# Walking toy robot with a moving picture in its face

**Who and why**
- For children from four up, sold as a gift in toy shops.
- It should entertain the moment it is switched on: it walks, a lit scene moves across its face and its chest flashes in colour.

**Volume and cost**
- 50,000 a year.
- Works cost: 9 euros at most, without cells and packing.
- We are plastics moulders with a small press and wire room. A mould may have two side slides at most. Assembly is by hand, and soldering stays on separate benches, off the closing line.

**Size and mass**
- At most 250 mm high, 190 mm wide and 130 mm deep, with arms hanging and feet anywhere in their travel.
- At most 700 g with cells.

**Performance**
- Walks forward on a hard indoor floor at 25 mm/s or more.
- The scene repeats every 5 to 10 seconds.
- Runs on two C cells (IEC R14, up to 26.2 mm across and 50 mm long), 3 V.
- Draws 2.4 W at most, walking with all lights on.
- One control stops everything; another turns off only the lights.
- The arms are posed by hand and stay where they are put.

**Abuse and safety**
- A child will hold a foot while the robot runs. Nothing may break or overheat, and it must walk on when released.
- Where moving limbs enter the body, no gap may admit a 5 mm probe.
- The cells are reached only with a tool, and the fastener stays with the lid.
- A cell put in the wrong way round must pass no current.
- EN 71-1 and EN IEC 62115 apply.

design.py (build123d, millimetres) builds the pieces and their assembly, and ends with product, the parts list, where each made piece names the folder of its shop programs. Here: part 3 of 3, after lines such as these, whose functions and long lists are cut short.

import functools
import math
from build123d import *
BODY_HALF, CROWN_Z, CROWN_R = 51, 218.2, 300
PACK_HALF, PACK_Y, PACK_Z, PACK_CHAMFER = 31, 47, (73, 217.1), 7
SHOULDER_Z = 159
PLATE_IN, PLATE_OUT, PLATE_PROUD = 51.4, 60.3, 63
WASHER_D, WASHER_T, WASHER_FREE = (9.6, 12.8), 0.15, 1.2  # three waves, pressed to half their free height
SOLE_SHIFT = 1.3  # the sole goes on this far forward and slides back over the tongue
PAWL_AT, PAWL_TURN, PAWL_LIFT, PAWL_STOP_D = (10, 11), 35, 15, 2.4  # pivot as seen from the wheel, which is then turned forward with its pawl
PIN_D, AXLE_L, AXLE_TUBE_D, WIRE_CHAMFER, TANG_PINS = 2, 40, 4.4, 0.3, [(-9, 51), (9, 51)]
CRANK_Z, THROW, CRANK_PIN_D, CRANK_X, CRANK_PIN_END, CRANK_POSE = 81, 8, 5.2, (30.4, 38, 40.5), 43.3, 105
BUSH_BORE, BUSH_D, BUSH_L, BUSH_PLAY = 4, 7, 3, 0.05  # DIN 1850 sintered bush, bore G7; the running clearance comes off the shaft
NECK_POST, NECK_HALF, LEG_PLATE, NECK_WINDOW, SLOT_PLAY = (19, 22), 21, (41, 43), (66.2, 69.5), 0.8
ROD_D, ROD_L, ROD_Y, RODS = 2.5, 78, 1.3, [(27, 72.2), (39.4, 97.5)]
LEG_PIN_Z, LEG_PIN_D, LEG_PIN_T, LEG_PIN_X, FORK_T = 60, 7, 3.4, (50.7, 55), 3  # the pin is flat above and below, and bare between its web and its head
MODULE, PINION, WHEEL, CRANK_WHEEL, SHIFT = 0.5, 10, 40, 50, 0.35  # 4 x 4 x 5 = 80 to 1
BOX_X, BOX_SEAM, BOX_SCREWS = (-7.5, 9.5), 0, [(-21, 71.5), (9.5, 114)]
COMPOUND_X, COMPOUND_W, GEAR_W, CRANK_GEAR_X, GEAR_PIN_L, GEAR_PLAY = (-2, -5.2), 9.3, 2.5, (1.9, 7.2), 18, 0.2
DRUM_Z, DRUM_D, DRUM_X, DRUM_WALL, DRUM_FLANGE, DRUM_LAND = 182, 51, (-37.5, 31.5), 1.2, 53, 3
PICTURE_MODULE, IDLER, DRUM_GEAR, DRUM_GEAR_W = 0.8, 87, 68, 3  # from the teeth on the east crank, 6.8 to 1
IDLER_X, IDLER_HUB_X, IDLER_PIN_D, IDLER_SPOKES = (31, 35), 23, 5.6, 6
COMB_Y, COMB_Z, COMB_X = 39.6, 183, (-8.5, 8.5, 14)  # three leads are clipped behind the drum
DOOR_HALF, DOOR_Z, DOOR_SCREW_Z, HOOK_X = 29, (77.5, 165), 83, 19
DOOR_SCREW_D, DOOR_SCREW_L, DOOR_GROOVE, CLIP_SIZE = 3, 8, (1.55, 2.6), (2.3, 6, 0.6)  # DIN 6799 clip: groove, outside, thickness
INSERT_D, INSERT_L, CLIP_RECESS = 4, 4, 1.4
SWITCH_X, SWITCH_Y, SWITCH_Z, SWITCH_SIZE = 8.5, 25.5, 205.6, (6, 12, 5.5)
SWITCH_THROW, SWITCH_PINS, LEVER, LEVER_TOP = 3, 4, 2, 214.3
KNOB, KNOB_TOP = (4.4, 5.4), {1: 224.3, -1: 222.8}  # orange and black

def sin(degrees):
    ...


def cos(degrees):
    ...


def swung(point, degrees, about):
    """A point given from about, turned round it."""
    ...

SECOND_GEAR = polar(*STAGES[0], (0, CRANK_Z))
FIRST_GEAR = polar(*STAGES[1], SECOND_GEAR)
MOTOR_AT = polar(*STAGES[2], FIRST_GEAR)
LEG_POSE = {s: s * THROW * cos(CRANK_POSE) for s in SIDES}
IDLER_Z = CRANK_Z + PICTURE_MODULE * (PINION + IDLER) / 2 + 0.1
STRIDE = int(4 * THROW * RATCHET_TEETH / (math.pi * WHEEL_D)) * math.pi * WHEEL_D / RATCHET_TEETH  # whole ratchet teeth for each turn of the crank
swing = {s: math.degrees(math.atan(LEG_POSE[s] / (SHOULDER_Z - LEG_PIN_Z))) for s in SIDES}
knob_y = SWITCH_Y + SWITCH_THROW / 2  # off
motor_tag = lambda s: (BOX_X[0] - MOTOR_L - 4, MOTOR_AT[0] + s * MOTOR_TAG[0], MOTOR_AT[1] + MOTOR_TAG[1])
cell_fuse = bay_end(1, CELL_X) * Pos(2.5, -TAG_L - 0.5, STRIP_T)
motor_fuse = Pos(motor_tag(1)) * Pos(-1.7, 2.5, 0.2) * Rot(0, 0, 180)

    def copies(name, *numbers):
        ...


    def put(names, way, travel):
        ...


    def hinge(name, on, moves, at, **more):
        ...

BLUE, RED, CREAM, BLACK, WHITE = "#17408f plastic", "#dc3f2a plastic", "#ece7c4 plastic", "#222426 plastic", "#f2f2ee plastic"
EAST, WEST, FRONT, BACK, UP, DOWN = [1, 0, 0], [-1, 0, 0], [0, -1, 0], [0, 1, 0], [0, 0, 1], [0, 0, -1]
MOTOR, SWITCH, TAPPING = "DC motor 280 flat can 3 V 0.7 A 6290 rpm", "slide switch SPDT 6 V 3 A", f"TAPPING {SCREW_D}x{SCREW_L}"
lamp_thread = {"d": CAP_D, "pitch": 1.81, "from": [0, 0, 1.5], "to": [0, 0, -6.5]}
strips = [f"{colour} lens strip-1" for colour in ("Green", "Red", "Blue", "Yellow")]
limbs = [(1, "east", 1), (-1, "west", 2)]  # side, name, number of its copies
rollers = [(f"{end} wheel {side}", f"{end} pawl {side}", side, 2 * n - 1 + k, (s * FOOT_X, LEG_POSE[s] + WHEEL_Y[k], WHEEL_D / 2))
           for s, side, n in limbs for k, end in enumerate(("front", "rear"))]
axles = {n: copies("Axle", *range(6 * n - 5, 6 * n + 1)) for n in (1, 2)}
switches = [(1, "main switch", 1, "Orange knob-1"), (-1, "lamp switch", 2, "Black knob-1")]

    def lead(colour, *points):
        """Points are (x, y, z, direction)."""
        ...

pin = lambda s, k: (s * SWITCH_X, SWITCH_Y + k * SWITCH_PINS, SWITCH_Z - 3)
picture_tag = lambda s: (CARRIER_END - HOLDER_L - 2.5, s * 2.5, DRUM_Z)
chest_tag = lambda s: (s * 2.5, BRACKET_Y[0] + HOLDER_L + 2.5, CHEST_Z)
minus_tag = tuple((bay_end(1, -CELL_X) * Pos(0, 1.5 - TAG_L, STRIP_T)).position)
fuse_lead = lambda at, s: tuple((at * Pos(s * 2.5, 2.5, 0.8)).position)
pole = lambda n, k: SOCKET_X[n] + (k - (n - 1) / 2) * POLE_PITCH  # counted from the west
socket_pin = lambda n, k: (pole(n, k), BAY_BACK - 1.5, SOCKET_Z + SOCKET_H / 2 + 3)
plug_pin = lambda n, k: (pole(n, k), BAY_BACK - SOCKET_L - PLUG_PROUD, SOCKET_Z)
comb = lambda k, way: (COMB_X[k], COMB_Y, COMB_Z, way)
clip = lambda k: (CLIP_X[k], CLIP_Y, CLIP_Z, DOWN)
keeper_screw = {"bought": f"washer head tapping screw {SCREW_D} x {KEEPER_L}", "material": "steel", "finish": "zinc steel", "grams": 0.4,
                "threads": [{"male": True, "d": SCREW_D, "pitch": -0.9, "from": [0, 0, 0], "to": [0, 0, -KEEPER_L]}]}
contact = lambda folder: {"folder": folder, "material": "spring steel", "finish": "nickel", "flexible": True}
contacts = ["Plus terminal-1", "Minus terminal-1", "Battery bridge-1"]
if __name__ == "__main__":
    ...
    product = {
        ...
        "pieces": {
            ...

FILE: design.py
            "Axle": {"folder": "axle", "material": "cold-heading steel C10C", "finish": "nickel"},
            "Guide rod": {"folder": "guide_rod", "material": "cold-heading steel C10C", "finish": "nickel"},
            "Crankshaft": {"folder": "crankshaft", "material": "cold-heading steel C10C", "finish": "nickel"},
            "Clutch spring": {"folder": "clutch_spring", "material": "spring steel", "finish": "steel"},
            "Plus terminal": contact("plus_terminal"),
            "Minus terminal": contact("minus_terminal"),
            "Battery bridge": contact("bridge"),
            "Motor can": {"bought": MOTOR, "finish": "zinc steel", "material": "steel", "grams": 26},
            "Motor rotor": {"bought": MOTOR, "finish": "steel", "material": "steel", "grams": 9},
            "Capacitor": {"bought": "ceramic capacitor 100 nF 50 V", "finish": "#c98a3a plastic", "grams": 0.2},
            "Fuse": {"bought": "resettable PTC fuse 6 V 1.2 A hold, 2 A trip, 0.08 ohm", "finish": "#d9b52e plastic", "grams": 0.4},
            "Motor fuse": {"bought": "resettable PTC fuse 6 V 0.75 A hold, 1.3 A trip, 0.12 ohm", "finish": "#d9b52e plastic", "grams": 0.4},
            **{f"{use} {half}": {"bought": f"JST PH {half}, {n} poles, 2 A", "finish": WHITE, "grams": 0.2} for use, n in (("Drive", 3), ("Lamp", 2)) for half in ("socket", "plug")},
            "Lamp holder": {"bought": "lamp holder E10", "finish": "black plastic", "grams": 2, "threads": [{"male": False, **lamp_thread}]},
            "Picture bulb": {"bought": "bulb E10 2.5 V 0.2 A", "finish": "clear", "material": "glass", "grams": 1.5, "threads": [{"male": True, **lamp_thread}]},
            "Chest bulb": {"bought": "flashing bulb E10 2.5 V 0.2 A", "finish": "clear", "material": "glass", "grams": 1.5, "threads": [{"male": True, **lamp_thread}]},
            "Cell": {"bought": "battery cell C (LR14) 1.5 V", "finish": "#2b2b2b paint", "material": "steel", "grams": 67},
            "Switch": {"bought": SWITCH, "finish": "zinc steel", "grams": 1},
            "Switch lever": {"bought": SWITCH, "finish": "black plastic", "grams": 0.1},
            "Gear pin": {"bought": f"ISO2338 {PIN_D}x{GEAR_PIN_L}"},
            "Wave washer": {"bought": f"light wave spring washer {WASHER_D[0]} x {WASHER_D[1]} x {WASHER_T}, free height {WASHER_FREE}, 25 N/mm", "material": "spring steel", "finish": "blackened steel", "grams": 0.06, "flexible": True},
            "Bush": {"bought": f"sintered bronze bush {BUSH_BORE} x {BUSH_D} x {BUSH_L}", "material": "sintered bronze", "finish": "bronze", "grams": 0.5},
            **{f"{use} screw": {"bought": TAPPING} for use in ("Shoulder", "Gearbox", "Housing", "Panel")},
            "Crank screw": keeper_screw,
            "Idler screw": keeper_screw,
            "Door screw": {"bought": f"captive pan head screw M{DOOR_SCREW_D} x {DOOR_SCREW_L}, grooved for a clip", "material": "steel", "finish": "zinc steel", "grams": 0.7,
                           "threads": [{"male": True, "d": DOOR_SCREW_D, "pitch": 0.5, "from": [0, 0, -DOOR_GROOVE[1]], "to": [0, 0, -DOOR_SCREW_L]}]},
            "Door clip": {"bought": f"DIN6799 {CLIP_SIZE[0]}"},
            "Door insert": {"bought": f"INSERT M{DOOR_SCREW_D}x{INSERT_L}"},
        },
        "bodies": {
            "body": ["Rear housing-1"],
            "rotor": ["Motor rotor-1", "Pinion-1"],
            "first gear": ["Compound gear-1"],
            "second gear": ["Compound gear-2"],
            "crank": ["Crankshaft-1", "Crank gear-1", "Clutch dog-1", "Clutch spring-1", *copies("Crank", 1, 2), *copies("Crank screw", 1, 2)],
            "idler": ["Idler gear-1"],
            "drum": ["Drum-1", "Drum gear-1", "Picture film-1"],
            **{f"leg {side}": [f"Leg-{n}", f"Boot half east-{n}", f"Boot half west-{n}", f"Sole-{n}", *axles[n]] for s, side, n in limbs},
            **{f"plate {side}": [f"Side plate {side}-1"] for s, side, n in limbs},
            **{f"arm {side}": [f"Arm {side}-1", f"Wave washer-{n}", f"Retainer-{n}", f"Shoulder screw-{n}"] for s, side, n in limbs},
            **{name: [f"Wheel-{n}", f"Tyre-{n}"] for name, click, side, n, at in rollers},
            **{click: [f"Pawl-{n}"] for name, click, side, n, at in rollers},
            **{name: [f"Switch lever-{n}", cap] for s, name, n, cap in switches},
        },
        "joins": [
            ["Screen-1", "Front housing-1", "glue"],
            *[[name, "Chest panel-1", "glue"] for name in strips],
            ["Lamp holder-1", "Lamp carrier-1", "glue"], ["Lamp holder-2", "Gearbox case-1", "glue"],
            ["Bush-1", "Gearbox cover-1", "press"], ["Bush-2", "Gearbox case-1", "press"],
            ["Motor can-1", "Gearbox case-1", "press"], ["Pinion-1", "Motor rotor-1", "press"],
            ["Guide rod-1", "Gearbox cover-1", "press"], ["Guide rod-3", "Gearbox case-1", "press"],
            ["Capacitor-1", "Motor can-1", "solder"], ["Motor fuse-1", "Motor can-1", "solder"], ["Fuse-1", "Plus terminal-1", "solder"],
            *[[name, "Rear housing-1", "snap"] for name in contacts], ["Door insert-1", "Rear housing-1", "press"],
            *[[f"{use} plug-1", f"{use} socket-1", "press"] for use in ("Drive", "Lamp")],
            *[[name, "Crankshaft-1", "press"] for name in ("Clutch dog-1", "Crank-1", "Crank-2")],
            ["Drum gear-1", "Drum-1", "glue"], ["Picture film-1", "Drum-1", "glue"], ["Picture film-1", "Drum gear-1", "glue"],
            *[[f"Boot half east-{n}", f"{other}-{n}", "glue"] for n in (1, 2) for other in ("Boot half west", "Sole")],
            *[[f"Tyre-{n}", f"Wheel-{n}", "press"] for n in (1, 2, 3, 4)],
            *[[cap, f"Switch lever-{n}", "press"] for s, name, n, cap in switches],
            *[[name, "Rear housing-1", "glue"] for name in ("Switch-1", "Switch-2", "Switch plate-1", "Drive socket-1", "Lamp socket-1")],
        ],
        "joints": [
            hinge("crank", "body", "crank", (0, 0, CRANK_Z)),
            hinge("second gear", "body", "second gear", (COMPOUND_X[0] + COMPOUND_W / 2, *SECOND_GEAR)),
            hinge("first gear", "body", "first gear", (COMPOUND_X[1] + COMPOUND_W / 2, *FIRST_GEAR)),
            hinge("motor", "body", "rotor", (BOX_X[0], *MOTOR_AT)),
            hinge("idler", "body", "idler", ((IDLER_HUB_X + IDLER_X[1]) / 2, 0, IDLER_Z)),
            hinge("drum", "body", "drum", (0, 0, DRUM_Z)),
            *[{"name": f"leg {side}", "type": "slide", "on": "body", "moves": f"leg {side}", "at": [s * RODS[0][0], LEG_POSE[s], RODS[0][1]], "axis": BACK,
               "range": [-THROW - LEG_POSE[s], THROW - LEG_POSE[s]]} for s, side, n in limbs],
            *[hinge(f"plate {side}", "body", f"plate {side}", (s * BODY_HALF, 0, SHOULDER_Z), range=[-4.7 - swing[s], 4.7 - swing[s]]) for s, side, n in limbs],
            *[hinge(f"shoulder {side}", f"plate {side}", f"arm {side}", (s * PLATE_OUT, 0, SHOULDER_Z), axis=WEST, holds_by=[f"Wave washer-{n}", f"Side plate {side}-1"]) for s, side, n in limbs],
            *[hinge(name, f"leg {side}", name, at) for name, click, side, n, at in rollers],
            *[hinge(click, f"leg {side}", click, (at[0], *swung(PAWL_AT, PAWL_TURN, at[1:])), range=[-PAWL_LIFT, 0]) for name, click, side, n, at in rollers],
            *[{"name": name, "type": "slide", "on": "body", "moves": name, "at": [s * SWITCH_X, knob_y, SWITCH_Z + 4], "axis": FRONT, "range": [0, SWITCH_THROW],
               "holds_by": [f"Switch lever-{n}", f"Switch-{n}"]} for s, name, n, cap in switches],
        ],
        "stops": [{"joint": name, "at": at, "between": [f"Switch lever-{n}", f"Switch-{n}"]} for s, name, n, cap in switches for at in (0, SWITCH_THROW)]
        + [{"joint": click, "at": -PAWL_LIFT, "between": [f"Pawl-{n}", f"Boot half east-{(n + 1) // 2}"]} for name, click, side, n, at in rollers],
        "loops": [
            *[{"between": [f"leg {side}", "crank"], "type": "slot", "along": UP, "axis": EAST,
               "at": [s * sum(LEG_PLATE) / 2, LEG_POSE[s], CRANK_Z + s * THROW * sin(CRANK_POSE)]} for s, side, n in limbs],
            *[{"between": [f"plate {side}", f"leg {side}"], "type": "slot", "along": [0, -sin(swing[s]), cos(swing[s])], "axis": EAST,
               "at": [s * (PLATE_IN + 1.5), LEG_POSE[s], LEG_PIN_Z]} for s, side, n in limbs],
        ],
        "couples": [
            {"follows": "second gear", "drive": "crank", "ratio": -CRANK_WHEEL / PINION, "between": ["Compound gear-2", "Crank gear-1"]},
            {"follows": "first gear", "drive": "second gear", "ratio": -WHEEL / PINION, "between": ["Compound gear-1", "Compound gear-2"]},
            {"follows": "motor", "drive": "first gear", "ratio": -WHEEL / PINION, "between": ["Pinion-1", "Compound gear-1"]},
            {"follows": "idler", "drive": "crank", "ratio": -PINION / IDLER, "between": ["Idler gear-1", "Crank-1"]},
            {"follows": "drum", "drive": "idler", "ratio": -IDLER / DRUM_GEAR, "between": ["Drum gear-1", "Idler gear-1"]},
        ],
        "followers": [{"joint": click, "between": [f"Pawl-{n}", f"Wheel-{n}"], "toward": 1} for name, click, side, n, at in rollers],
        "rolls": {"along": FRONT, "wheels": [[name, f"Tyre-{n}"] for name, click, side, n, at in rollers]},
        # 2 mN m at 5030 rpm, through 80 to 1 at 60 percent; walking asks about 0.025 N m, and the clutch sets the peak
        "drives": [{"joint": "crank", "by": ["Motor can-1", "Motor rotor-1"], "rated": 0.09, "peak": 0.16, "speed": 378}],

        # One rail: 3 V from two C cells in series, 0.8 A walking with both lamps lit, 1.1 A at the rated torque. No board.
        # Plus terminal > fuse (holds 1.2 A; for shorts) > main switch (orange; it stops everything) > drive plug > motor fuse > motor, with 100 nF across its tags.
        # The motor takes 0.4 A walking and 0.7 A rated. With a foot held the clutch clicks and it runs on, at peaks of 1 A.
        # A locked rotor takes 3 V / (1.3 motor + 0.3 cells + 0.2 fuses + 0.1 leads) = 1.6 A, or 1.5 A with the lamps lit; its own fuse trips by 1.3 A.
        # Each switch joins its middle and front tags when its knob is pushed forward.
        "cables": [
            lead("red", (*fuse_lead(cell_fuse, 1), WEST), (4, 11.5, 148, UP), (5, 22, 153, BACK), (COMB_X[1], 33, 164, UP), comb(1, UP), (*pin(1, 0), UP)),
            lead("red", (*pin(1, -1), WEST), (*pin(-1, -1), WEST)),
            lead("red", (*pin(1, -1), EAST), (16, 29, 201, BACK), comb(2, DOWN), (4, 36, 166, WEST), (-3, 22, 151, FRONT), (-5, 13, 143, DOWN), (*socket_pin(3, 2), WEST)),
            lead("yellow", (*pin(-1, 0), DOWN), comb(0, DOWN), (-15, 30, 158, DOWN), (-19, 20, 150, FRONT), (-18.5, 13.5, 143, DOWN), (*socket_pin(3, 0), DOWN)),
            lead("yellow", (*socket_pin(3, 0), WEST), (*socket_pin(2, 1), WEST)),
            lead("black", (*minus_tag, DOWN), (*socket_pin(3, 1), DOWN)),
            lead("black", (*socket_pin(3, 1), FRONT), (pole(3, 1) - 5, 10, socket_pin(3, 1)[2], WEST), (*socket_pin(2, 0), BACK)),
            lead("red", (*plug_pin(3, 2), FRONT), (-19, -1, 124, WEST), (-33, 3, 126, WEST), (*fuse_lead(motor_fuse, 1), DOWN)),
            lead("black", (*plug_pin(3, 1), FRONT), (-20, -5, 125, WEST), (-38, -5, 124, WEST), (-44, -3, 117, DOWN), (*motor_tag(-1), EAST)),
            lead("black", (*motor_tag(-1), FRONT), (-33, -10, 118, EAST), (-14, -6, 124, EAST), (*chest_tag(-1), EAST)),
            lead("yellow", (*plug_pin(3, 0), FRONT), (-10, -3, 134, EAST), (*chest_tag(1), DOWN)),
            *[lead(colour, (*picture_tag(s), WEST), (-42, s * 2.5, DRUM_Z, WEST), (-46.5, s * 2.5, 176, DOWN), clip(k), (-36 + k, 11 + 2 * k, 151, EAST),
                   (-29 + k, 1, 137, DOWN), (*plug_pin(2, k), BACK)) for colour, s, k in (("black", -1, 0), ("yellow", 1, 1))],
        ],
        "order": [
            {"group": "drive", "steps": [
                {"put": ["Gearbox case-1"]}, put("Bush-2", WEST, 10),
                {"group": "motor", "steps": [{"put": ["Motor can-1", "Motor rotor-1"]}, put("Capacitor-1", UP, 10), put("Motor fuse-1", UP, 10)]},
                # The pinion is wider than the motor's seat: it is pressed on in the open case, with the shaft's far end backed up
                put("@motor", WEST, 25), put("Pinion-1", EAST, 15),
                put(copies("Gear pin", 1, 2), EAST, 25), put("Compound gear-1", EAST, 25), put("Compound gear-2", EAST, 25),
                {"group": "shaft", "steps": [{"put": ["Crankshaft-1"]}, put("Clutch spring-1", EAST, 50), put("Crank gear-1", EAST, 50), put("Clutch dog-1", EAST, 50)]},
                {"group": "lid", "steps": [{"put": ["Gearbox cover-1"]}, put("Bush-1", EAST, 10)]},
                put("@shaft", EAST, 60), put("Lamp holder-2", EAST, 20), put("@lid", EAST, 50), put(copies("Gearbox screw", 1, 2), EAST, 15), put("Chest bulb-1", FRONT, 15),
                put("Idler gear-1", EAST, 20), put("Idler screw-1", EAST, 15), put("Crank-1", EAST, 15), put("Crank-2", WEST, 15)]},
            *[{"group": f"foot {side}", "steps": [
                {"put": [f"Boot half west-{n}"]}, put(axles[n], EAST, 45),
                *[{"group": f"roller {k}", "steps": [{"put": [f"Wheel-{k}"]}, put(f"Tyre-{k}", WEST, 15)]} for k in (2 * n - 1, 2 * n)],
                *[put(f"@roller {k}", EAST, 35) for k in (2 * n - 1, 2 * n)], put(copies("Pawl", 2 * n - 1, 2 * n), EAST, 35),
                put(f"Leg-{n}", EAST, 50), put(f"Boot half east-{n}", EAST, 35),
                {"put": [f"Sole-{n}"], "path": [[0, -SOLE_SHIFT, 0], [0, 0, -25]]}]} for s, side, n in limbs],
            *[{"group": f"shoulder {side}", "steps": [
                {"put": [f"Arm {side}-1"]}, put(f"Side plate {side}-1", [-s, 0, 0], 25), put(f"Wave washer-{n}", [-s, 0, 0], 10),
                put(f"Retainer-{n}", [-s, 0, 0], 10), put(f"Shoulder screw-{n}", [-s, 0, 0], 15)]} for s, side, n in limbs],
            {"group": "picture", "steps": [
                {"put": ["Drum-1"]}, put("Drum gear-1", EAST, 15), {"put": ["Picture film-1"], "in_place": "wound"},
                {"group": "lamp", "steps": [{"put": ["Lamp carrier-1"]}, put("Lamp holder-1", EAST, 25), put("Picture bulb-1", EAST, 15)]},
                put("@lamp", WEST, 55)]},
            # Each foot is tied to the drive by its crank screw and its lower rod; the whole walks on the bench and is lifted by the gearbox
            {"group": "works", "steps": [{"put": ["@drive"]}, *[step for s, side, n in limbs for step in (
                put(f"@foot {side}", [s, 0, 0], 30), put(f"Crank screw-{n}", [s, 0, 0], 15), put(f"Guide rod-{2 * n - 1}", FRONT, 80))]]},
            {"group": "door", "steps": [{"put": ["Battery door-1"]}, put("Door screw-1", BACK, 15), put("Door clip-1", DOWN, 15)]},
            {"group": "front", "steps": [
                {"put": ["Front housing-1"]}, put("Screen-1", FRONT, 45),
                {"group": "chest", "steps": [{"put": ["Chest panel-1"]}, put(strips, BACK, 25)]}, put("@chest", FRONT, 25),
                put("Reflector-1", BACK, 50), put(copies("Panel screw", 1, 2), BACK, 50)]},
            # The rear shell lies on its back from the works on, so that each piece stays where it is laid
            {"put": ["Rear housing-1"]},
            put(contacts, BACK, 40), put("Door insert-1", BACK, 15), put("Fuse-1", FRONT, 25), put(["Drive socket-1", "Lamp socket-1"], FRONT, 25),
            *[put([f"Switch-{n}", f"Switch lever-{n}"], FRONT, 35) for n in (1, 2)],
            put(["Orange knob-1", "Black knob-1"], UP, 12), put("Switch plate-1", UP, 15),
            put("@works", FRONT, 100), put(copies("Guide rod", 2, 4), FRONT, 80), put("Drive plug-1", FRONT, 50),
            # Each side plate is stood on its leg's pin and tipped back into its seat
            *[{"put": [f"@shoulder {side}"], "turn": {"at": [0, LEG_POSE[s], LEG_PIN_Z], "axis": EAST, "angle": 8}, "path": [[0, 0, 4.5], [0, -70, 0]]} for s, side, n in limbs],
            put("@picture", FRONT, 65), put("Lamp plug-1", FRONT, 50),
            put("@front", FRONT, 70), put(copies("Housing screw", 1, 2, 3, 4, 5), BACK, 55), put(copies("Cell", 1, 2), BACK, 35),
            # The door is hooked in, and its screw draws it shut
            {"put": ["@door"], "turn": {"at": [0, PACK_Y, DOOR_Z[1]], "axis": EAST, "angle": 6}, "path": [[0, 0, -2.8], [0, 15, 0]]},
        ],
        "show": [
            {"move": {"main switch": SWITCH_THROW, "lamp switch": SWITCH_THROW}, "seconds": 0.5},
            {"light": True, "seconds": 0.3},
            {"move": {"crank": 1080, "roll": 3 * STRIDE}, "seconds": 2.9, "steady": True},
            {"move": {"shoulder east": 100, "shoulder west": 60}, "seconds": 1},  # the arms are set by hand
            {"move": {"crank": 1800, "roll": 5 * STRIDE}, "seconds": 1.9, "steady": True},
            {"move": {"shoulder east": 0, "shoulder west": 0}, "seconds": 0.8},
        ],
        "spec": {
            "grams": 550,
            "size": [None, None, KNOB_TOP[1]],
            "volts": 3, "watts": 2.4,
            "work": [{"drive": "crank", "by": "motor", "out": f"leg {side}", "travel": 2 * THROW, "newtons": 3, "rated": 90} for s, side, n in limbs],
        },
    }
